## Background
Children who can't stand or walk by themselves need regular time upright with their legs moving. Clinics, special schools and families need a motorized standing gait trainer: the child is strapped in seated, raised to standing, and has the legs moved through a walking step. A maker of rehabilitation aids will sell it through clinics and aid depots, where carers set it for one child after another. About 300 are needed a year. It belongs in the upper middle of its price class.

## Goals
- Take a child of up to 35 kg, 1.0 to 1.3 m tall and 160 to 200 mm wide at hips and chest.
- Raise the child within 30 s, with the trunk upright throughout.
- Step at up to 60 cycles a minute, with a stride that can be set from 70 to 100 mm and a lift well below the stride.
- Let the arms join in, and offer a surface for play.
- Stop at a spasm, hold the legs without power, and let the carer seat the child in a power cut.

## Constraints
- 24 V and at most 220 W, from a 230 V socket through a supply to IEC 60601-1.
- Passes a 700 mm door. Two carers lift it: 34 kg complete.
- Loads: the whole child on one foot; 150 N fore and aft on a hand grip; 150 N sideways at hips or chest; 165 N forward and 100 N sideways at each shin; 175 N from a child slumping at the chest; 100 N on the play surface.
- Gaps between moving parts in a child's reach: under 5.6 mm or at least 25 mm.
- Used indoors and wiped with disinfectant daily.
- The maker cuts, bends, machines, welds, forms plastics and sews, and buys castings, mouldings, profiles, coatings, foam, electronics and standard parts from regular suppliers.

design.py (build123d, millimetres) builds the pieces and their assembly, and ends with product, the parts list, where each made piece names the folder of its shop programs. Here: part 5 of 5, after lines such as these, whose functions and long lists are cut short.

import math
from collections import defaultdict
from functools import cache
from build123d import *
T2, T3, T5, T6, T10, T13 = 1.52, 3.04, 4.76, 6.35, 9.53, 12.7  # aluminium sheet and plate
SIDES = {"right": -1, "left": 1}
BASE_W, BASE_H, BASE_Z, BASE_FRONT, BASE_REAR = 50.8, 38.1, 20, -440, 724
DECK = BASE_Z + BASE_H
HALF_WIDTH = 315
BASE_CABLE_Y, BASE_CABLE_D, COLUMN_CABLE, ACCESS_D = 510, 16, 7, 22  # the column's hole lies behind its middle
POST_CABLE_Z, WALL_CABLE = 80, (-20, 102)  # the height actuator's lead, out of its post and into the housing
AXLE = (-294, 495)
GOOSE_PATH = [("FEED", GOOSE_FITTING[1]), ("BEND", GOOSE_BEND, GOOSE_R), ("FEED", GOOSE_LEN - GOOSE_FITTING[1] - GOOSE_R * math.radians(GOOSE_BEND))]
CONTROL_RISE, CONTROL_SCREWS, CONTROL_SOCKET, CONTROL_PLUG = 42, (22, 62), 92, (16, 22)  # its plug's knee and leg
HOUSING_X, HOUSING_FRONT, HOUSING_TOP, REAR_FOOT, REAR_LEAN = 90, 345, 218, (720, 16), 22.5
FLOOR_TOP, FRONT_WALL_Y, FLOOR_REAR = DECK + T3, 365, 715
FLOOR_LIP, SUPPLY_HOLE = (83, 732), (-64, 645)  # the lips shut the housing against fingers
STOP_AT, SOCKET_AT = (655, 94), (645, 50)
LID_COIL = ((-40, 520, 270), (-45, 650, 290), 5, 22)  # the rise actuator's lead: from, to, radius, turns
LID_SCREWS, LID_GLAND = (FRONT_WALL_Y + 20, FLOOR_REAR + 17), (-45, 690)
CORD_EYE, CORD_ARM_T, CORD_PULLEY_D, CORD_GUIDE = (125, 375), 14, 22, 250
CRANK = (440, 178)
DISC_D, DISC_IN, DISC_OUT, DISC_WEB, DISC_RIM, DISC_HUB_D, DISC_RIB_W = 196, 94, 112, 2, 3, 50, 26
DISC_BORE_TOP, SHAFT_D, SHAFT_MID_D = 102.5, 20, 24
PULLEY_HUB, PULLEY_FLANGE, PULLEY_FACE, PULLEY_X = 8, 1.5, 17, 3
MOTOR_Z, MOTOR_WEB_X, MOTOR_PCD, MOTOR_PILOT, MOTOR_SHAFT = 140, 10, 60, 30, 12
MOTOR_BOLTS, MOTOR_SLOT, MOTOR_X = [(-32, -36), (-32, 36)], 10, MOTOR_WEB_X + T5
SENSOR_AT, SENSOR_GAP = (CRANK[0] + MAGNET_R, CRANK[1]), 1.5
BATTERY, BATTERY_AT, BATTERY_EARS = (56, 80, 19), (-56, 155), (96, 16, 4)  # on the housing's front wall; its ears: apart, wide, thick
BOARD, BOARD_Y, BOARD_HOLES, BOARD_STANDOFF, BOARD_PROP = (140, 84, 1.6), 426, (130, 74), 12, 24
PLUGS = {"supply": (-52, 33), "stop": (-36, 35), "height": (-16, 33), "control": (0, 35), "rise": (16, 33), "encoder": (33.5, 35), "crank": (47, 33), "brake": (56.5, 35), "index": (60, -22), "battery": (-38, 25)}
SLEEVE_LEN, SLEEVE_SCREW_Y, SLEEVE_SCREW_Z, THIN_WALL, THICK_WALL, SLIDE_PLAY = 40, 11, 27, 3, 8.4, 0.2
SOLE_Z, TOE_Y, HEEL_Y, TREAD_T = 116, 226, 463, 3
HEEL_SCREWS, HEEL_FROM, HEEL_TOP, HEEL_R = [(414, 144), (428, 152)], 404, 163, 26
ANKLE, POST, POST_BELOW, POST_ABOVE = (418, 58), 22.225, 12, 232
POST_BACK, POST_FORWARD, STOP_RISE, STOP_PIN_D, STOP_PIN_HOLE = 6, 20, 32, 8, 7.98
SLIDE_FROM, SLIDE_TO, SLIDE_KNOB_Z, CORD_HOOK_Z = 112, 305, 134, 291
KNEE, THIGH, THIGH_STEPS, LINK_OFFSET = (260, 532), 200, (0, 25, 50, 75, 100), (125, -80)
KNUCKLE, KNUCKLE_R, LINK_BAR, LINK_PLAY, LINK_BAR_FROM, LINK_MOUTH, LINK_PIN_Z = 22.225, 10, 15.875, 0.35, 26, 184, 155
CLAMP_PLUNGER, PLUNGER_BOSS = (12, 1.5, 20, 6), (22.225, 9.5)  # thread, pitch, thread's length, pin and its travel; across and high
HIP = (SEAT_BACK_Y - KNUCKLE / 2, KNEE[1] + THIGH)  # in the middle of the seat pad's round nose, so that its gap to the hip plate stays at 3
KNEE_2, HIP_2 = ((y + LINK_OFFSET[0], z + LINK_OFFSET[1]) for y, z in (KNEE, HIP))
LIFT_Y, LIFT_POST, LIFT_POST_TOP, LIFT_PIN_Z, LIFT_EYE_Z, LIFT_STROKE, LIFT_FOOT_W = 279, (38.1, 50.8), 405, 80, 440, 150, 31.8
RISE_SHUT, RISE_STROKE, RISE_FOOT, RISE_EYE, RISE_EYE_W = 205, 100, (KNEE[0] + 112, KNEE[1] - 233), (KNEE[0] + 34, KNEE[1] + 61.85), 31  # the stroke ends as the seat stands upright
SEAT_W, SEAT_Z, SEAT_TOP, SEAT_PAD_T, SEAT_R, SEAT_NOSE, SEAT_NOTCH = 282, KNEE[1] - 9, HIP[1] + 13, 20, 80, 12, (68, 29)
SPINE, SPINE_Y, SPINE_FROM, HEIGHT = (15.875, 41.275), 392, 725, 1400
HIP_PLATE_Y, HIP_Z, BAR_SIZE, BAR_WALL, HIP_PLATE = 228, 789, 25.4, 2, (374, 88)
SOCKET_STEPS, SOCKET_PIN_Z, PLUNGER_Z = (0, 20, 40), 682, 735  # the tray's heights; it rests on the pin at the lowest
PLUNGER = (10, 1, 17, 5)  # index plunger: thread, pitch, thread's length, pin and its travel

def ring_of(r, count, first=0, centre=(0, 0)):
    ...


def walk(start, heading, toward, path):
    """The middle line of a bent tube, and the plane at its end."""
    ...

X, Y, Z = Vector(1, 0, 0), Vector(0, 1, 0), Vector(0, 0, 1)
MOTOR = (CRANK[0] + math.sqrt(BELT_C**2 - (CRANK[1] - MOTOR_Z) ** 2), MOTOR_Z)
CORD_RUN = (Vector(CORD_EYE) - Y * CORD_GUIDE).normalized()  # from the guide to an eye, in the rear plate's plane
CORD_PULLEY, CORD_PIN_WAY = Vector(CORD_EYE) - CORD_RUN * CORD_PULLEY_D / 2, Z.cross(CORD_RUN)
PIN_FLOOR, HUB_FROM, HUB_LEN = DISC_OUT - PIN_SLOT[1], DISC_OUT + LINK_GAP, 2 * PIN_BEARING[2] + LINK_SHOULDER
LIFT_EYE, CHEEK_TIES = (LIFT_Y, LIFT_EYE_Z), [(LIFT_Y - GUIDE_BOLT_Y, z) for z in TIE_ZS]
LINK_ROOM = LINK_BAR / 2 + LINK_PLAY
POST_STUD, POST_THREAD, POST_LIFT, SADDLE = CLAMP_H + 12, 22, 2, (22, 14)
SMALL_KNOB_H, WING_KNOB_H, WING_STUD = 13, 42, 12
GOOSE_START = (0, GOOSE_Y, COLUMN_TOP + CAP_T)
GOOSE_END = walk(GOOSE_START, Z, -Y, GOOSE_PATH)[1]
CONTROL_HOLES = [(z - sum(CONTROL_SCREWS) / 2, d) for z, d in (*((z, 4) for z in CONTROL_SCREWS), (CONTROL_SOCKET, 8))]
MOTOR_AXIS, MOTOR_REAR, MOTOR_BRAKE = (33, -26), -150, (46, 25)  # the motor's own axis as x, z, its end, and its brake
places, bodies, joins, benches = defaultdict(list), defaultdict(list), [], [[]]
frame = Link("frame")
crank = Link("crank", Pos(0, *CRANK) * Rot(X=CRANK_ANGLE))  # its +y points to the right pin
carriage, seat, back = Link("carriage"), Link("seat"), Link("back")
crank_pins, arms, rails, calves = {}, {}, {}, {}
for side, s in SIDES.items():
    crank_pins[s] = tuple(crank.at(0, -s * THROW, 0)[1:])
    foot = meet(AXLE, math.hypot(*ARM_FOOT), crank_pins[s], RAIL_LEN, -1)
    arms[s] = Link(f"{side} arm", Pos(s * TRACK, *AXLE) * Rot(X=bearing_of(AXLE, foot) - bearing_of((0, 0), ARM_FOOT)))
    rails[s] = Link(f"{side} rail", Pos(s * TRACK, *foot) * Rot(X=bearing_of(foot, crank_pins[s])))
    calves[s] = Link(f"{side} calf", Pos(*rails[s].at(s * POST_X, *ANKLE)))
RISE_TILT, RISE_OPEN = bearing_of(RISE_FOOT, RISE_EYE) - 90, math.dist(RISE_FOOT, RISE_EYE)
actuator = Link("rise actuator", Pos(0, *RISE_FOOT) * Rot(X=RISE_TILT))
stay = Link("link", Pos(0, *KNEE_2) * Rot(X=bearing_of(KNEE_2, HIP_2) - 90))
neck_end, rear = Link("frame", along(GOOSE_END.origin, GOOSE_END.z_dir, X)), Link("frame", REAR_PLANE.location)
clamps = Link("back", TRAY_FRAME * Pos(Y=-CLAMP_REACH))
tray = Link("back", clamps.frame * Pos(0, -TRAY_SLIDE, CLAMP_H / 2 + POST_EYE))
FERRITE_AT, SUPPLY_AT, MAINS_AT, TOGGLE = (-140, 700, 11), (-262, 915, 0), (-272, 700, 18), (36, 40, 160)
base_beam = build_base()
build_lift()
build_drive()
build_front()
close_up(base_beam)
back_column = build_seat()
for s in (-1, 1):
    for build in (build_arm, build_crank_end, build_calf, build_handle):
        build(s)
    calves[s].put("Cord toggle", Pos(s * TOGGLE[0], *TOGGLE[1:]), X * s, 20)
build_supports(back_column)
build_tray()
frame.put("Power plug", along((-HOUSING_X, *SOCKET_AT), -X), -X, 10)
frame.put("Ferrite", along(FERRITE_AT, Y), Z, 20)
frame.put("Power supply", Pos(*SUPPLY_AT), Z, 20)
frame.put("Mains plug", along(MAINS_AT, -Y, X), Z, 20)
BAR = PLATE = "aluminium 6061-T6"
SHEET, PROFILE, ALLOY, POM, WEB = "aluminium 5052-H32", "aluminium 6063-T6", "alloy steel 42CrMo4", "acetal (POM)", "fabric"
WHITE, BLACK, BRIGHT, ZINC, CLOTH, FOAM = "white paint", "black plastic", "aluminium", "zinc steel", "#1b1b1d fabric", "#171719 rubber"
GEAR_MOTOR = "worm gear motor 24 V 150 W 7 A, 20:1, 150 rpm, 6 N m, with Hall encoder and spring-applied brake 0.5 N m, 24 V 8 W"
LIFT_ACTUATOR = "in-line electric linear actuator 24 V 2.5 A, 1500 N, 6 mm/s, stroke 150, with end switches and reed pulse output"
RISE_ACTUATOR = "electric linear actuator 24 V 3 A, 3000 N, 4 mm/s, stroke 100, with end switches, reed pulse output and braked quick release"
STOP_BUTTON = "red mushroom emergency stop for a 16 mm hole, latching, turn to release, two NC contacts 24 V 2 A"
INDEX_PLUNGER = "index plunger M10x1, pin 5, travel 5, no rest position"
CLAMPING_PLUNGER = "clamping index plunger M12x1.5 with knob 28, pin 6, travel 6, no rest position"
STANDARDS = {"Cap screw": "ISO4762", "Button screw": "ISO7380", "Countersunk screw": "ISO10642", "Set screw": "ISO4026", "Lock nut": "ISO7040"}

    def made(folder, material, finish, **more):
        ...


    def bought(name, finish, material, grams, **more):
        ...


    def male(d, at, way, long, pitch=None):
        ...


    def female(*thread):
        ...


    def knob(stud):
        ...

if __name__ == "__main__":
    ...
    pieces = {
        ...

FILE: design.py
        "End cap": made("end_cap", BAR, BRIGHT),
        "Swing arm": made("swing_arm", BAR, WHITE),
        "Arm boss": made("arm_boss", BAR, BRIGHT),
        "Crush sleeve": made("crush_sleeve", BAR, BRIGHT),
        "Bearing spacer": made("bearing_spacer", BAR, BRIGHT),
        "Handle": made("handle", "stainless steel 304", "stainless steel"),
        "Right side plate": made("right_side_plate", SHEET, WHITE),
        "Left side plate": made("left_side_plate", SHEET, WHITE, threads=[female(8, (T3 / 2, *SENSOR_AT), -X, T3, 1)]),
        "Drive floor": made("drive_floor", SHEET, "black paint"),
        "Rear plate": made("rear_plate", SHEET, WHITE),
        "Top cover": made("top_cover", "ABS", BLACK),
        "Cord arm": made("cord_arm", POM, BLACK),
        "Cord pulley": made("cord_pulley", POM, BLACK),
        "Bearing housing": made("bearing_housing", BAR, BRIGHT),
        "Crank shaft": made("crank_shaft", "steel C45", "blackened steel"),
        "Crank disc": made("crank_disc", BAR, "black paint"),
        "Crank pin": made("crank_pin", "steel C45", ZINC),
        "Pin spacer": made("pin_spacer", "steel C45", ZINC),
        "Cover carrier": made("cover_carrier", PLATE, BRIGHT),
        "Disc cover": made("disc_cover", "ABS", "#2a2b30 plastic"),
        "Motor bracket": made("motor_bracket", SHEET, BRIGHT),
        "Control board": made("control_board", "FR4", "green plastic"),
        "Rail": made("rail", BAR, BRIGHT),
        "Fork spacer": made("fork_spacer", BAR, BRIGHT),
        "Link spacer": made("link_spacer", BAR, BRIGHT),
        "Fork plate": made("fork_plate", PLATE, WHITE),
        "Inner fork plate": made("inner_fork_plate", PLATE, WHITE),
        "Fork pin": made("fork_pin", ALLOY, ZINC, threads=[male(10, (0, 0, 0), -Z, 16)]),
        "Rail link": made("rail_link", "mild steel S235", ZINC),
        "Link hub": made("link_hub", BAR, BRIGHT),
        "Rail sleeve": made("rail_sleeve", PROFILE, BRIGHT),
        "Riser block": made("riser_block", PROFILE, WHITE),
        "Riser side": made("riser_side", SHEET, WHITE),
        "Footplate": made("footplate", SHEET, WHITE),
        "Tread": made("tread", "rubber EPDM", "black rubber"),
        "Heel cup": made("heel_cup", SHEET, WHITE),
        "Toe strap": made("toe_strap", WEB, CLOTH),
        "Ankle strap": made("ankle_strap", WEB, CLOTH),
        "Loop tab": made("loop_tab", WEB, CLOTH),
        "Strap keeper": made("strap_keeper", SHEET, BRIGHT),
        "Post plate": made("post_plate", PLATE, WHITE),
        "Ankle pin": made("ankle_pin", ALLOY, ZINC),
        "Stop block": made("stop_block", BAR, WHITE),
        "Calf post": made("calf_post", BAR, BRIGHT),
        "Cuff slide": made("cuff_slide", PROFILE, BRIGHT),
        "Scale strip": made("scale_strip", SHEET, BRIGHT),
        "Cuff shell": made("cuff_shell", SHEET, WHITE),
        "Cuff pad": made("cuff_pad", "foam", FOAM),
        "Cuff strap": made("cuff_strap", WEB, CLOTH),
        "Guide block": made("guide_block", POM, BLACK),
        "Carriage cheek": made("carriage_cheek", PLATE, BRIGHT),
        "Cheek tie": made("cheek_tie", BAR, BRIGHT),
        "Thigh bar": made("thigh_bar", BAR, BRIGHT),
        "Rise lever": made("rise_lever", PLATE, BRIGHT),
        "Thigh tube": made("thigh_tube", BAR, BRIGHT),
        "Plunger boss": made("plunger_boss", BAR, BRIGHT, threads=[female(CLAMP_PLUNGER[0], (0, 0, 0), Z, PLUNGER_BOSS[1], CLAMP_PLUNGER[1])]),
        "Knuckle": made("knuckle", BAR, BRIGHT),
        "Link tube": made("link_tube", PROFILE, BRIGHT, threads=[female(CLAMP_PLUNGER[0], (LINK_ROOM, 0, LINK_PIN_Z), X, THICK_WALL, CLAMP_PLUNGER[1])]),
        "Link bar": made("link_bar", BAR, BRIGHT),
        "Link pin": made("link_pin", ALLOY, ZINC),
        "Lever pin": made("lever_pin", ALLOY, ZINC),
        "Eye spacer": made("eye_spacer", POM, BLACK),
        "Seat bearer": made("seat_bearer", PROFILE, BRIGHT),
        "Seat pan": made("seat_pan", SHEET, BRIGHT),
        "Seat pad": made("seat_pad", "foam", FOAM),
        "Hip pad": made("hip_pad", "foam", FOAM),
        "Chest pad": made("chest_pad", "foam", FOAM),
        "Back pad": made("back_pad", "foam", FOAM),
        "Hip cheek": made("hip_cheek", PLATE, BRIGHT),
        "Hip bar": made("hip_bar", BAR, BRIGHT),
        "Hip clamp": made("hip_clamp", BAR, BRIGHT),
        "Hip socket": made("hip_socket", PROFILE, BRIGHT, threads=[female(PLUNGER[0], (BAR_SIZE / 2 + SLIDE_PLAY, 0, PLUNGER_Z), X, THICK_WALL, PLUNGER[1])]),
        "Hip plate": made("hip_plate", SHEET, "#77756c paint"),
        "Hip bracket": made("hip_bracket", SHEET, BRIGHT),
        "Belt keeper": made("belt_keeper", SHEET, BRIGHT),
        "Hip belt": made("hip_belt", WEB, CLOTH),
        "Chest belt": made("chest_belt", WEB, CLOTH),
        "Back column": made("back_column", BAR, BRIGHT),
        "Column packer": made("column_packer", BAR, BRIGHT),
        "Chest slider": made("chest_slider", PROFILE, BRIGHT),
        "Head slider": made("head_slider", PROFILE, BRIGHT),
        "Chest arm": made("chest_arm", BAR, BRIGHT),
        "Chest bar": made("chest_bar", BAR, BRIGHT),
        "Rod bar": made("rod_bar", BAR, BRIGHT),
        "Chest plate": made("chest_plate", SHEET, BRIGHT),
        "Chest sleeve": made("chest_sleeve", PROFILE, BRIGHT),
        "Chest side": made("chest_side", PLATE, "#55585e paint"),
        "Shoulder rod": made("shoulder_rod", BAR, "polished aluminium"),
        "Strap bar": made("strap_bar", BAR, BRIGHT),
        "Shoulder strap": made("shoulder_strap", WEB, CLOTH),
        "Shoulder pad": made("shoulder_pad", WEB, CLOTH),
        "Head link": made("head_link", PLATE, BRIGHT),
        "Head spacer": made("head_spacer", BAR, BRIGHT),
        "Head lug": made("head_lug", BAR, BRIGHT),
        "Head shell": made("head_shell", SHEET, "black paint"),
        "Head pad": made("head_pad", "foam", FOAM),
        "Tray arm": made("tray_arm", BAR, "black paint"),
        "Tray beam": made("tray_beam", BAR, "black paint"),
        "Tray leg": made("tray_leg", BAR, "black paint"),
        "Tray clamp": made("tray_clamp", BAR, BRIGHT),
        "Tray post": made("tray_post", "stainless steel 303", "stainless steel", threads=[male(8, (0, 0, -POST_STUD), Z, POST_THREAD)]),
        "Rod saddle": made("rod_saddle", BAR, BRIGHT),
        "Tray rod": made("tray_rod", BAR, "polished aluminium"),
        "Tray bracket": made("tray_bracket", PLATE, BRIGHT),
        "Tray": made("tray", "PETG", "clear"),
        "Base plug": bought("tube plug 50.8 x 38.1", BLACK, "LDPE", 8),
        "Rail plug": bought("tube plug 25.4 x 38.1", BLACK, "LDPE", 4),
        "Column plug": bought("tube plug 15.9 x 41.3", "white plastic", "LDPE", 3),
        "Chest plug": bought("tube plug 25.4 x 25.4", BLACK, "LDPE", 3),
        "Thigh plug": bought("tube plug 31.8 x 31.8", BLACK, "LDPE", 4),
        "Arm plug": bought("round tube plug 31.8", BLACK, "LDPE", 4),
        "Handle plug": bought("round tube plug 25.4", BLACK, "LDPE", 3),
        "Tray arm plug": bought("round tube plug 22.2", "grey plastic", "LDPE", 2),
        "Rivet nut": bought("rivet nut M8, flat head", ZINC, "steel", 5, threads=[female(8, (0, 0, -1.5), Z, 16.5)]),
        "Levelling foot": bought("levelling foot, fixed base M8 x 25, base 30", BLACK, "PA6 and steel", 16, threads=[male(8, (0, 0, 0), Z, 25)]),
        "Board standoff": {"bought": "STANDOFF M3x12"},
        "Cover standoff": {"bought": "STANDOFF M4x14"},
        "Gear motor": bought(GEAR_MOTOR, "black paint", "steel and aluminium", 2250, threads=[female(6, (0, y, z), X, 12) for y, z in ring_of(MOTOR_PCD / 2, 4, 45)]),
        "Gear motor shaft": bought(GEAR_MOTOR, "steel", "steel", 66),
        "Motor pulley": bought("timing pulley HTD 5M, 24 teeth, 15 mm belt, bore 12, keyway", BRIGHT, "aluminium 6061", 52, threads=[female(5, (0, MOTOR_SHAFT / 2, PULLEY_HUB / 2), Y, 7.5)]),
        "Crank pulley": bought("timing pulley HTD 5M, 60 teeth, 15 mm belt, bore 24, keyway 8", BRIGHT, "aluminium 6061", 377, threads=[female(5, (0, SHAFT_MID_D / 2, PULLEY_HUB / 2), Y, 13)]),
        "Toothed belt": bought("timing belt round-tooth 5 mm, 15 wide, endless, 600 long, 120 teeth", "black rubber", "rubber", 30, flexible=True),
        "Disc key": bought("square-ended parallel key DIN6885 B 6 x 6 x 14, steel C45", "steel", "steel C45", 4),
        "Pulley key": bought("parallel key DIN6885 A 8 x 7 x 25, steel C45", "steel", "steel C45", 10.2),
        "Bearing 6004 outer ring": {"bought": "BEARING 6004"},
        "Bearing 6004 inner ring": {"bought": "BEARING 6004"},
        "Bearing 6901 outer ring": {"bought": "BEARING 6901"},
        "Bearing 6901 inner ring": {"bought": "BEARING 6901"},
        "Bearing 6902 outer ring": {"bought": "BEARING 6902"},
        "Bearing 6902 inner ring": {"bought": "BEARING 6902"},
        "Bush 10x12x5": bought("flanged plain bush 10 x 12 x 5, flange 18, plastic", "dark grey plastic", "filled pa6 with solid lubricant", 0.5),
        "Bush 10x12x10": bought("flanged plain bush 10 x 12 x 10, flange 18, plastic", "dark grey plastic", "filled pa6 with solid lubricant", 0.7),
        "Shim 10x16x0.5": bought("shim ring 10 x 16 x 0.5", "steel", "steel", 0.5),
        "Shim 12x16x1": bought("shim ring 12 x 16 x 1", "steel", "steel", 0.7),
        "Shim 15x19x1": bought("shim ring 15 x 19 x 1", "steel", "steel", 0.8),
        "Shim 20x26x1": bought("shim ring 20 x 26 x 1", "steel", "steel", 1.7),
        "Large washer M8": bought("large washer M8, ISO 7093", ZINC, "steel", 6),
        "Large washer M4": bought("large washer M4, ISO 7093", "stainless steel", "stainless steel", 0.8),
        "Grooved pin 5x24": bought("grooved pin 5 x 24, grooved at its outer end, stainless", "stainless steel", "stainless steel", 3.6),
        "Grooved pin 5x30": bought("grooved pin 5 x 30, grooved full length, stainless", "stainless steel", "stainless steel", 4.6),
        "Dowel 8x24": bought("hardened dowel pin 8 m6 x 24, steel, ISO 8734", "steel", "hardened steel, 60 HRC", 9.5),
        "Clinch nut M4": {"bought": "CLINCH M4"},
        "Clinch nut M5": {"bought": "CLINCH M5"},
        "Clinch nut M6": {"bought": "CLINCH M6"},
        "Clinch stud M5x15": {"bought": "STUD M5x15"},
        "Tapping screw": {"bought": "TAPPING 4.2x9.5", "finish": "stainless steel"},
        "Thin nut M8": {"bought": "ISO4035 M8", "finish": "stainless steel"},
        "Washer M5": {"bought": "ISO7089 M5", "finish": "stainless steel"},
        "Washer M6": {"bought": "ISO7089 M6", "finish": "stainless steel"},
        "Strap washer": bought("large or penny washer M4, 16 x 1.2, black zinc steel", "blackened steel", "mild steel", 1.8),
        "E-clip 8": {"bought": "DIN6799 8"},
        "Ball knob M8x12": knob(12),
        "Ball knob M8x40": knob(40),
        "Ball knob M8x115": knob(115),
        "Knob cap": bought("centre cap 18 for a ball knob", "#f0742c plastic", "PA6", 0.5),
        "Small knob": bought("knurled knob 19, stud M6 x 10", BLACK, "PA6 and steel", 6, threads=[male(6, (0, 0, 0), -Z, 10)]),
        "Small cap": bought("centre cap 15 for a knurled knob", "#f0742c plastic", "PA6", 0.3),
        "Wing knob": bought("tall wing knob, stud M6 x 12", BLACK, "PA6 and steel", 14, threads=[male(6, (0, 0, 0), -Z, WING_STUD)]),
        "Wing knob cap": bought("centre cap 15 for a wing knob", "#a3222a plastic", "PA6", 0.3),
        "Hand wheel": bought("fluted knob 32, tapped M8", BLACK, "PA6 and brass", 16, threads=[female(8, (0, 0, 0), Z, 14)]),
        "Index plunger": bought(INDEX_PLUNGER, ZINC, "steel", 13, threads=[male(PLUNGER[0], (0, 0, 0), -Z, PLUNGER[2], PLUNGER[1])]),
        "Index plunger pin": bought(INDEX_PLUNGER, BLACK, "PA6 and steel", 9),
        "Plunger nut": {"bought": "ISO4035 M10x1"},
        "Clamp plunger": bought(CLAMPING_PLUNGER, ZINC, "steel", 20, threads=[male(CLAMP_PLUNGER[0], (0, 0, 0), -Z, CLAMP_PLUNGER[2], CLAMP_PLUNGER[1])]),
        "Clamp plunger pin": bought(CLAMPING_PLUNGER, BLACK, "PA6 and steel", 17),
        "Belt buckle": bought("screw-on cam buckle for 50 mm webbing, 2.5 kN", "black paint", "aluminium", 42),
        "Strap buckle": bought("screw-on cam buckle for 25 mm webbing, 1.5 kN", "black paint", "aluminium", 22),
        "Strap loop": bought("welded rectangular wire loop for 25 mm webbing, wire 3", "stainless steel", "stainless steel", 4.3),
        "Eye bolt": bought("eye bolt M5 x 8", "stainless steel", "stainless steel", 6, threads=[male(5, (0, 0, 0), -Z, 8)]),
        "Lever clamp": bought("quick-release clamp collar with stepped bore 31.8 / 25.4 and cam lever", "black paint", "aluminium", 42),
        "Foam grip": bought("foam grip tube 25 x 38, 450 long", "#2c2c2e rubber", "foam", 45),
        "Gooseneck": bought("gooseneck 13 mm x 350, M10x1 both ends, holds 1.3 N m", "black paint", "steel", 235, threads=[male(10, GOOSE_START, -Z, 10, 1), male(10, GOOSE_END.origin, GOOSE_END.z_dir, 10, 1)]),
        "Gooseneck nut": {"bought": "ISO4035 M10x1"},
        "Hand control": bought("hand control with eight keys, display and an M8 socket, 5 V", "#c9ccd2 plastic", "ABS", 130, threads=[female(d, (0, z, 0), Z, 8, 1 if d == 8 else None) for z, d in CONTROL_HOLES]),
        "Control plug": bought("angled field-wireable plug M8, 4 poles, keyed", BLACK, "PA6 and brass", 9, threads=[male(8, (0, 0, 0), -Z, 6, 1)]),
        "Lift actuator": bought(LIFT_ACTUATOR, BRIGHT, "aluminium", 720),
        "Lift actuator rod": bought(LIFT_ACTUATOR, "chrome", "steel, hard chromed", 230),
        "Rise actuator": bought(RISE_ACTUATOR, "black paint", "aluminium and steel", 780),
        "Rise actuator rod": bought(RISE_ACTUATOR, "chrome", "steel, hard chromed", 230),
        "Rise actuator lever": bought(RISE_ACTUATOR, "red plastic", "PA6", 6),
        "Stop button": bought(STOP_BUTTON, BLACK, "PA6", 5, threads=[male(16, (0, 0, -0.5), -Z, 9, 1)]),
        "Stop button head": bought(STOP_BUTTON, "red plastic", "PA6", 6),
        "Stop button ring": bought(STOP_BUTTON, "grey plastic", "PA6", 1.5, threads=[female(16, (0, 0, 0), Z, 4, 1)]),
        "Stop button contacts": bought(STOP_BUTTON, "grey plastic", "PA6", 5),
        "Power socket": bought("keyed panel socket M16, 2 poles, 24 V 15 A", "nickel", "brass", 12, threads=[male(16, (0, 0, 0), -Z, 12, 1), male(16, (0, 0, 2), Z, 6, 1)]),
        "Socket nut": bought("thin panel nut M16x1, hexagon 19, 2.5 thick, brass", "nickel", "brass", 2.7, threads=[female(16, (0, 0, 0), Z, 2.5, 1)]),
        "Power plug": bought("keyed cable plug M16, 2 poles, 24 V 15 A", BLACK, "PA6 and brass", 20, threads=[female(16, (0, 0, 2.5), Z, 5.5, 1)]),
        "Cord toggle": bought("cord end for 4 mm elastic cord", BLACK, "PA6", 2),
        "Ferrite": bought("moulded ferrite sleeve on the supply's lead", BLACK, "ferrite", 30),
        "Power supply": bought("medical desktop power supply 230 V to 24 V, 9.2 A, 220 W, class II, fused", BLACK, "PC V0", 850),
        "Mains plug": bought("mains plug CEE 7/17, 230 V 16 A", BLACK, "PVC", 45),
        "Backup battery": bought("backup battery pack, lithium-ion 18.5 V 0.8 Ah 5 A, with charger for 24 V, protection circuit, thermistor and enable input", BLACK, "PC V0", 130),
        "Index magnet": bought("disc magnet 6 x 3, NdFeB, nickel plated", "nickel", "NdFeB", 0.6),
        "Index sensor": bought("Hall sensor M8 x 1, 24 V, NPN, for a magnet at up to 6 mm", "nickel", "brass", 14, threads=[male(8, (0, 0, 0), -Z, 28, 1)]),
        "Sensor nut": {"bought": "ISO4035 M8x1"},
        "Cable bush": bought("push-in cable bush for a 16 mm hole, bore 11.5", BLACK, "PA6", 0.6),
        "Hole plug": bought("push-in blanking plug for a 22 mm hole", BLACK, "PA6", 1.5),
        "Cable gland": {"bought": "GLAND M16", "finish": BLACK},
        "Gland nut": bought("thin panel nut M16x1.5, hexagon 19, 2.8 thick, brass", "nickel", "brass", 3.1, threads=[female(16, (0, 0, 0), Z, 2.8, 1.5)]),
    }
    for name in places:
        kind, _, size = name.rpartition(" ")
        if kind in STANDARDS:
            pieces[name] = {"bought": f"{STANDARDS[kind]} {size}", "finish": "stainless steel"}

    def cable(d, finish, *points):
        """Points are (body, place, direction), or (place, direction) on the frame."""
        return {"d": d, "finish": finish, "through": [[p[0] if len(p) > 2 else "frame", list(p[-2]), list(Vector(p[-1]).normalized())] for p in points]}

    def hinge(name, on, moves, at, **more):
        return {"name": name, "type": "hinge", "on": on, "moves": moves, "at": list(at), "axis": [1, 0, 0], **more}

    def loop(a, b, at):
        return {"between": [a, b], "at": list(at), "axis": [1, 0, 0]}

    joints = [
        hinge("crank", "frame", "crank", (0, *CRANK)),
        hinge("motor shaft", "frame", "motor shaft", (0, *MOTOR)),
        {"name": "seat height", "type": "slide", "on": "frame", "moves": "carriage", "at": [0, *LIFT_EYE], "axis": [0, 0, 1], "range": [0, LIFT_STROKE]},
        {"name": "lift stroke", "type": "slide", "on": "frame", "moves": "lift rod", "at": [0, *LIFT_EYE], "axis": [0, 0, 1], "range": [0, LIFT_STROKE]},
        hinge("seat rise", "carriage", "seat", (0, *KNEE), range=[-90, 0]),
        hinge("hip", "seat", "back", (0, *HIP)),
        hinge("link", "carriage", "link", (0, *KNEE_2)),
        hinge("actuator swing", "carriage", "rise actuator", (0, *RISE_FOOT)),
        {"name": "actuator stroke", "type": "slide", "on": "rise actuator", "moves": "rise rod", "at": [0, *RISE_FOOT], "axis": actuator.way(Z),
         "range": [RISE_SHUT - RISE_OPEN, RISE_SHUT + RISE_STROKE - RISE_OPEN]},
    ]
    loops = [loop("lift rod", "carriage", (0, *LIFT_EYE)), loop("rise rod", "seat", (0, *RISE_EYE)), loop("link", "back", (0, *HIP_2))]
    stops = [{"joint": "seat height", "at": at, "between": ["Lift actuator rod-1", "Lift actuator-1"]} for at in joints[2]["range"]]
    for n, (side, s) in enumerate(SIDES.items(), 1):
        slope = rails[s].frame.orientation.X
        joints += [
            hinge(f"{side} swing", "frame", arms[s].name, arms[s].at(0, 0, 0)),
            hinge(f"{side} crank pin", "crank", rails[s].name, (s * (HUB_FROM + HUB_LEN / 2), *crank_pins[s])),
            hinge(f"{side} ankle", rails[s].name, calves[s].name, calves[s].at(0, 0, 0), range=[slope - POST_BACK, slope + POST_FORWARD], holds_by="load"),
        ]
        loops.append(loop(rails[s].name, arms[s].name, rails[s].at(0, 0, 0)))
        stops += [{"joint": f"{side} ankle", "at": slope - POST_BACK, "between": [f"Calf post-{n}", f"Dowel 8x24-{n}"]},
                  {"joint": f"{side} ankle", "at": slope + POST_FORWARD, "between": [f"Calf post-{n}", f"Ball knob M8x115-{n}"]}]

    def plug(name, aside=0):
        """Down into a socket of the control board."""
        x, y = PLUGS[name]
        return Vector(x + aside, BOARD_Y + y, DECK + BOARD_STANDOFF + BOARD[2] + 9), -Z

    def above(name, high, aside=0):
        return plug(name, aside)[0] + Z * high, -Z

    def coil(start, end, r, turns):
        """Four points a turn; it comes in from above, and leaves upward."""
        run, quarters = Vector(end) - Vector(start), 4 * turns - 2
        helix = Plane(start, x_dir=-X, z_dir=run) * Edge.make_helix(4 * run.length / quarters, run.length, r, lefthand=True)
        return [(helix @ (k / quarters), helix % (k / quarters)) for k in range(quarters + 1)]

    def cord_side(s):
        """From the eye bolt on a cuff slide, through the cord arm and round its pulley."""
        calf, r = calves[s], CORD_PULLEY_D / 2 - 1
        run, hub = Vector(s * CORD_RUN.X, CORD_RUN.Y), Vector(s * CORD_PULLEY.X, CORD_PULLEY.Y, T3 + CORD_ARM_T / 2)
        start, eye, inward = Vector(calf.at(s * CORD_HOOK_X, 0, CORD_HOOK_Z)), Vector(rear.at(*hub + run * r)), rear.way(-run - Z * 0.07)
        return [(calf.name, start, eye - start), (eye + (start - eye).normalized() * 40, eye - start), (eye, rear.way(-Z)), (rear.at(*hub - Z * r), inward), (rear.at(s * 15, CORD_GUIDE + 11, -10), inward)]

    BASE_MID, CORD_HOOK_X, PINK, LEAD = BASE_Z + BASE_H / 2, POST / 2 + SLIDE_PLAY + THICK_WALL + 10, "#f08c96 rubber", "black rubber"
    neck = walk(GOOSE_START, Z, -Y, GOOSE_PATH)[0].edges().sort_by(Axis.Z)
    motor_x, motor_end, motor_z = MOTOR_X + MOTOR_AXIS[0], MOTOR[0] + MOTOR_REAR, MOTOR_Z + MOTOR_AXIS[1]
    column_y = AXLE[0] + COLUMN_CABLE + 3

    # Supply rails
    #   230 V 1.2 A: mains plug to the desktop supply (class II, fused inside).
    #   24 V 9.2 A: desktop supply, its lead and keyed plug, panel socket, 2 x 1.5 mm2 to J1, fuse F1 10 A.
    #   24 V drive rail, 9.2 A: behind relays K1 and K2 in series (16 A at 24 V DC each), each with its coil on its own contact of the stop button.
    #     R18 charges the rail before K2 closes; the controller reads the rail behind each relay, and finds a welded contact at every start. Seat and crank never run together.
    #     A child's weight on one foot drives the motor as a generator: above 26 V comparator U6 switches brake resistors R55 and R56 across the rail, through Q4.
    #   18.5 V 5 A: backup battery, 4 cores to J11, and through diode D7 on to the 24 V rail, from which it charges. When the mains fails it takes over without a break:
    #     the controller reads the lower rail, stops the crank, and lets the keys lower the seat (35 s, 0.03 of 0.8 Ah). It holds the battery on until the seat is down.
    #   5 V 0.3 A: converter U1 on the board, for the controller, the encoder and the hand control.
    # Loads and inputs
    #   Crank motor, 7 A: bridge U5 (DRV8245, 40 milliohm), J6, 2 x 1.5 mm2. It ramps the motor down, limits it to the current set for the throw (6 A at 50, 4.2 A at 35), and reports the current that shows a spasm.
    #   Crank brake, 0.33 A: Q3, J10, 2 cores. It is fed by the drive rail, so its spring holds the legs at every stop and without power.
    #   Motor encoder: J7, 4 cores and their screen. Crank index sensor: J8, 3 cores.
    #   Height actuator, 2.5 A: bridge U3, J3, 4 cores. Rise actuator, 3 A: bridge U4, J5, 4 coiled cores through the top cover's gland.
    #   Both lock themselves, have their end switches inside, report current and reed pulses, and run only while a key is held. After the stop button is released they run again, and the crank doesn't.
    #   Stop button: J2, 4 cores. Hand control: J4, 4 cores, through base beam, front column and gooseneck to its M8 plug.
    #   No lead fits a socket with other pins: J1 is a JST VH of 7.92 pitch, J6 a VH of 2 ways, J3 and J5 of 4 with one pin-out, J11 a Molex Micro-Fit 2 x 2, J4 a JST PH,
    #     and J10, J8, J2 and J7 are JST XH of 2, 3, 4 and 5 ways.
    #   Leads are threaded with their crimped contacts, which are then clicked into the plugs' housings.
    cables = [
        cable(6, LEAD, (Vector(MAINS_AT) + Y * 50, Y), (Vector(SUPPLY_AT) + (0, -95, 20), Y)),
        cable(5, LEAD, (Vector(SUPPLY_AT) + (0, 95, 20), Y), ((-205, 1085, 2.6), X), ((-149, 1030, 2.6), -Y), ((-142, 790, 2.6), -Y), (Vector(FERRITE_AT) + Y * 18, -Y),
              (Vector(FERRITE_AT) - Y * 18, -Y), ((-160, 652, 28), (-0.2, -0.5, 1)), ((-HOUSING_X - 40, *SOCKET_AT), X)),
        *[cable(2.4, colour, ((17 - HOUSING_X, SOCKET_AT[0] + k * 3.5, SOCKET_AT[1]), X), ((SUPPLY_HOLE[0], SUPPLY_HOLE[1] + k * 2, DECK + 2), Z), ((-68 + k * 2, 615, 78 + k * 2), -Y),
                ((-62 + k * 2, 490, 98), -Y), above("supply", 4, k * 4), plug("supply", k * 4)) for k, colour in ((-1, "red rubber"), (1, LEAD))],
        *[cable(1.6, "yellow rubber", ((34 - HOUSING_X, STOP_AT[0] + i * 4.4, STOP_AT[1] + k * 6.5), X), ((-43 + i * 3, 638, STOP_AT[1] + k * 6.5), -Y),
                ((-38 + aside, 485, 98), -Y), above("stop", 4, aside), plug("stop", aside)) for i in (-1, 1) for k in (-1, 1) for aside in [i * 2.5 + k * 1.25]],
        cable(5, LEAD, ((motor_x, motor_end + 24, motor_z + 31.5), Z), ((motor_x - 6, motor_end + 2, motor_z + 54), -Y), above("crank", 64), plug("crank")),
        cable(3, LEAD, ((motor_x, MOTOR[0] + 50, motor_z + MOTOR_BRAKE[0] / 2), Z), ((motor_x, MOTOR[0] + 25, MOTOR_Z + 48), -Y), ((54, 560, 176), (0, -1, -0.3)),
              ((PLUGS["brake"][0], 490, 152), (0, -1, -0.5)), above("brake", 30), plug("brake")),
        cable(3.5, "grey rubber", ((PLUGS["encoder"][0], motor_end, motor_z), -Y), above("encoder", 16), plug("encoder")),
        cable(3, LEAD, ((DISC_IN - SENSOR_GAP - 32, *SENSOR_AT), -X), ((46, 500, 190), (0, -1, 0.5)), ((56, 436, 203), -Y), above("index", 90), plug("index")),

        cable(5, LEAD, ((BATTERY_AT[0], FRONT_WALL_Y + T3 + BATTERY[2], BATTERY_AT[1] - 25), Y), ((-44, 426, 126), Y), above("battery", 20), plug("battery")),
        cable(5, LEAD, ((0, LIFT_Y + 13, LIFT_PIN_Z + 14), -Z), ((0, LIFT_Y + LIFT_POST[1] / 2 + 2, POST_CABLE_Z), Y), ((WALL_CABLE[0], FRONT_WALL_Y - 6, WALL_CABLE[1]), Y),
              ((WALL_CABLE[0], FRONT_WALL_Y + 14, WALL_CABLE[1]), Y), ((-18, 438, 104), Y), above("height", 4), plug("height")),
        cable(5, "grey rubber", (neck_end.at(0, CONTROL_RISE - CONTROL_PLUG[0], CONTROL_SOCKET - CONTROL_PLUG[1]), neck_end.way(-Z)), (neck_end.at(0, 0, 14), neck_end.way(-Z)),
              (GOOSE_END.origin, -GOOSE_END.z_dir), (neck[1] @ 1, -(neck[1] % 1)), (neck[1] @ 0.5, -(neck[1] % 0.5)), (neck[1] @ 0, -Z), (Vector(GOOSE_START) - Z * 16, -Z),
              ((0, column_y, AXLE[1] + 12), -Z), ((0, column_y, DECK - 4), -Z), ((0, column_y + 20, BASE_MID - 3), Y), ((0, BASE_CABLE_Y - 20, BASE_MID - 3), Y),
              ((0, BASE_CABLE_Y, DECK - 4), Z), ((0, BASE_CABLE_Y, 84), Z), ((0, 485, 108), -Y), above("control", 4), plug("control")),
        # the coiled cable gives the seat its travel
        cable(5, LEAD, (actuator.name, actuator.at(0, 59, 29), actuator.way(Y)), ((-28, 472, 335), (-0.4, 0.5, -0.8)), *coil(*LID_COIL),
              ((-45, 674, 314), Y), ((*LID_GLAND, 285), -Z), ((*LID_GLAND, 240), -Z), ((-25, 650, 205), (0.4, -1, 0)), ((16, 520, 200), -Y), above("rise", 62), plug("rise")),
        # one elastic cord ties the two calves together: as one goes forward, it draws the other back
        cable(4, PINK, *cord_side(-1), (rear.at(0, CORD_GUIDE + 1, -10), X), *[(*p[:-1], -Vector(p[-1])) for p in reversed(cord_side(1))]),
        *[cable(4, PINK, (calves[s].name, calves[s].at(s * CORD_HOOK_X, 0, CORD_HOOK_Z), (0, 1, -0.3)), (calves[s].name, calves[s].at(s * TOGGLE[0], TOGGLE[1] + 16, TOGGLE[2] + 52), -Z),
                (calves[s].name, calves[s].at(s * TOGGLE[0], *TOGGLE[1:]), -Z), (calves[s].name, calves[s].at(s * TOGGLE[0], TOGGLE[1], TOGGLE[2] - 18), -Z)) for s in (-1, 1)],
    ]

    product = {
        "name": "Motorized standing gait trainer",
        "yearly": 300,
        "pieces": pieces,
        "bodies": dict(bodies),
        "joins": joins,
        "joints": joints,
        "loops": loops,
        "stops": stops,
        "bends": [[f"Ankle strap-{n}", f"{piece}-{n}"] for n in (1, 2) for piece in ("Cuff slide", "Calf post", "Ball knob M8x12")],
        "couples": [{"follows": "motor shaft", "drive": "crank", "between": ["Motor pulley-1", "Crank pulley-1"], "belt": "Toothed belt-1"}],
        "drives": [
            {"joint": "crank", "by": ["Gear motor-1", "Gear motor shaft-1"], "rated": 14.5, "peak": 18.5, "speed": 360, "brake": True},  # 6 N m at 150 rpm and 7 A, 24 to 60 teeth; peak at 9 A, which the limit set for each throw keeps it from
            {"joint": "seat rise", "by": ["Rise actuator-1", "Rise actuator rod-1"], "rated": 144, "peak": 153, "speed": 3.6},  # 3000 N on a lever of 48 at least; peak at 3.2 A
            {"joint": "seat height", "by": ["Lift actuator-1", "Lift actuator rod-1"], "rated": 1500, "peak": 1800, "speed": 6},
        ],
        "tools": [{"on": "Seat pad-1", "at": [0, 200, SEAT_TOP - 50], "payload_kg": 35}, {"on": "Tread-1", "at": rails[-1].at(0, HEEL_FROM, SOLE_Z + TREAD_T), "payload_kg": 35}],  # the user, seated or on one foot
        "carries": [{"on": ["Tread-1", "Tread-2"], "newtons": 350}],
        "cables": cables,
        "order": benches[0],
        "show": [
            {"move": {"seat rise": -90}, "seconds": 1.5},
            {"move": {"seat height": 80}, "seconds": 0.8},
            {"move": {"seat height": 0}, "seconds": 0.7},
            {"move": {"seat rise": 0}, "seconds": 1.5},
            {"move": {"crank": 360, "right ankle": 10, "left ankle": 10}, "seconds": 1.6, "steady": True},
            {"move": {"crank": 720, "right ankle": 0, "left ankle": 0}, "seconds": 1.6, "steady": True},
        ],
        "spec": {"grams": 34000, "size": [2 * HALF_WIDTH, None, HEIGHT], "volts": 24, "watts": 220,
                 "loads": [{"on": "Tray-1", "newtons": 100}, {"on": "Handle-1", "newtons": 150, "way": [0, 1, 0]}, {"on": "Cuff shell-1", "newtons": 100, "way": [1, 0, 0]},
                           {"on": "Hip bracket-1", "newtons": 150, "way": [-1, 0, 0]}, {"on": "Chest side-1", "newtons": 150, "way": [-1, 0, 0]},
                           {"on": "Cuff shell-1", "newtons": 165, "way": [0, -1, 0]}, {"on": "Chest side-2", "newtons": 175}]},
    }
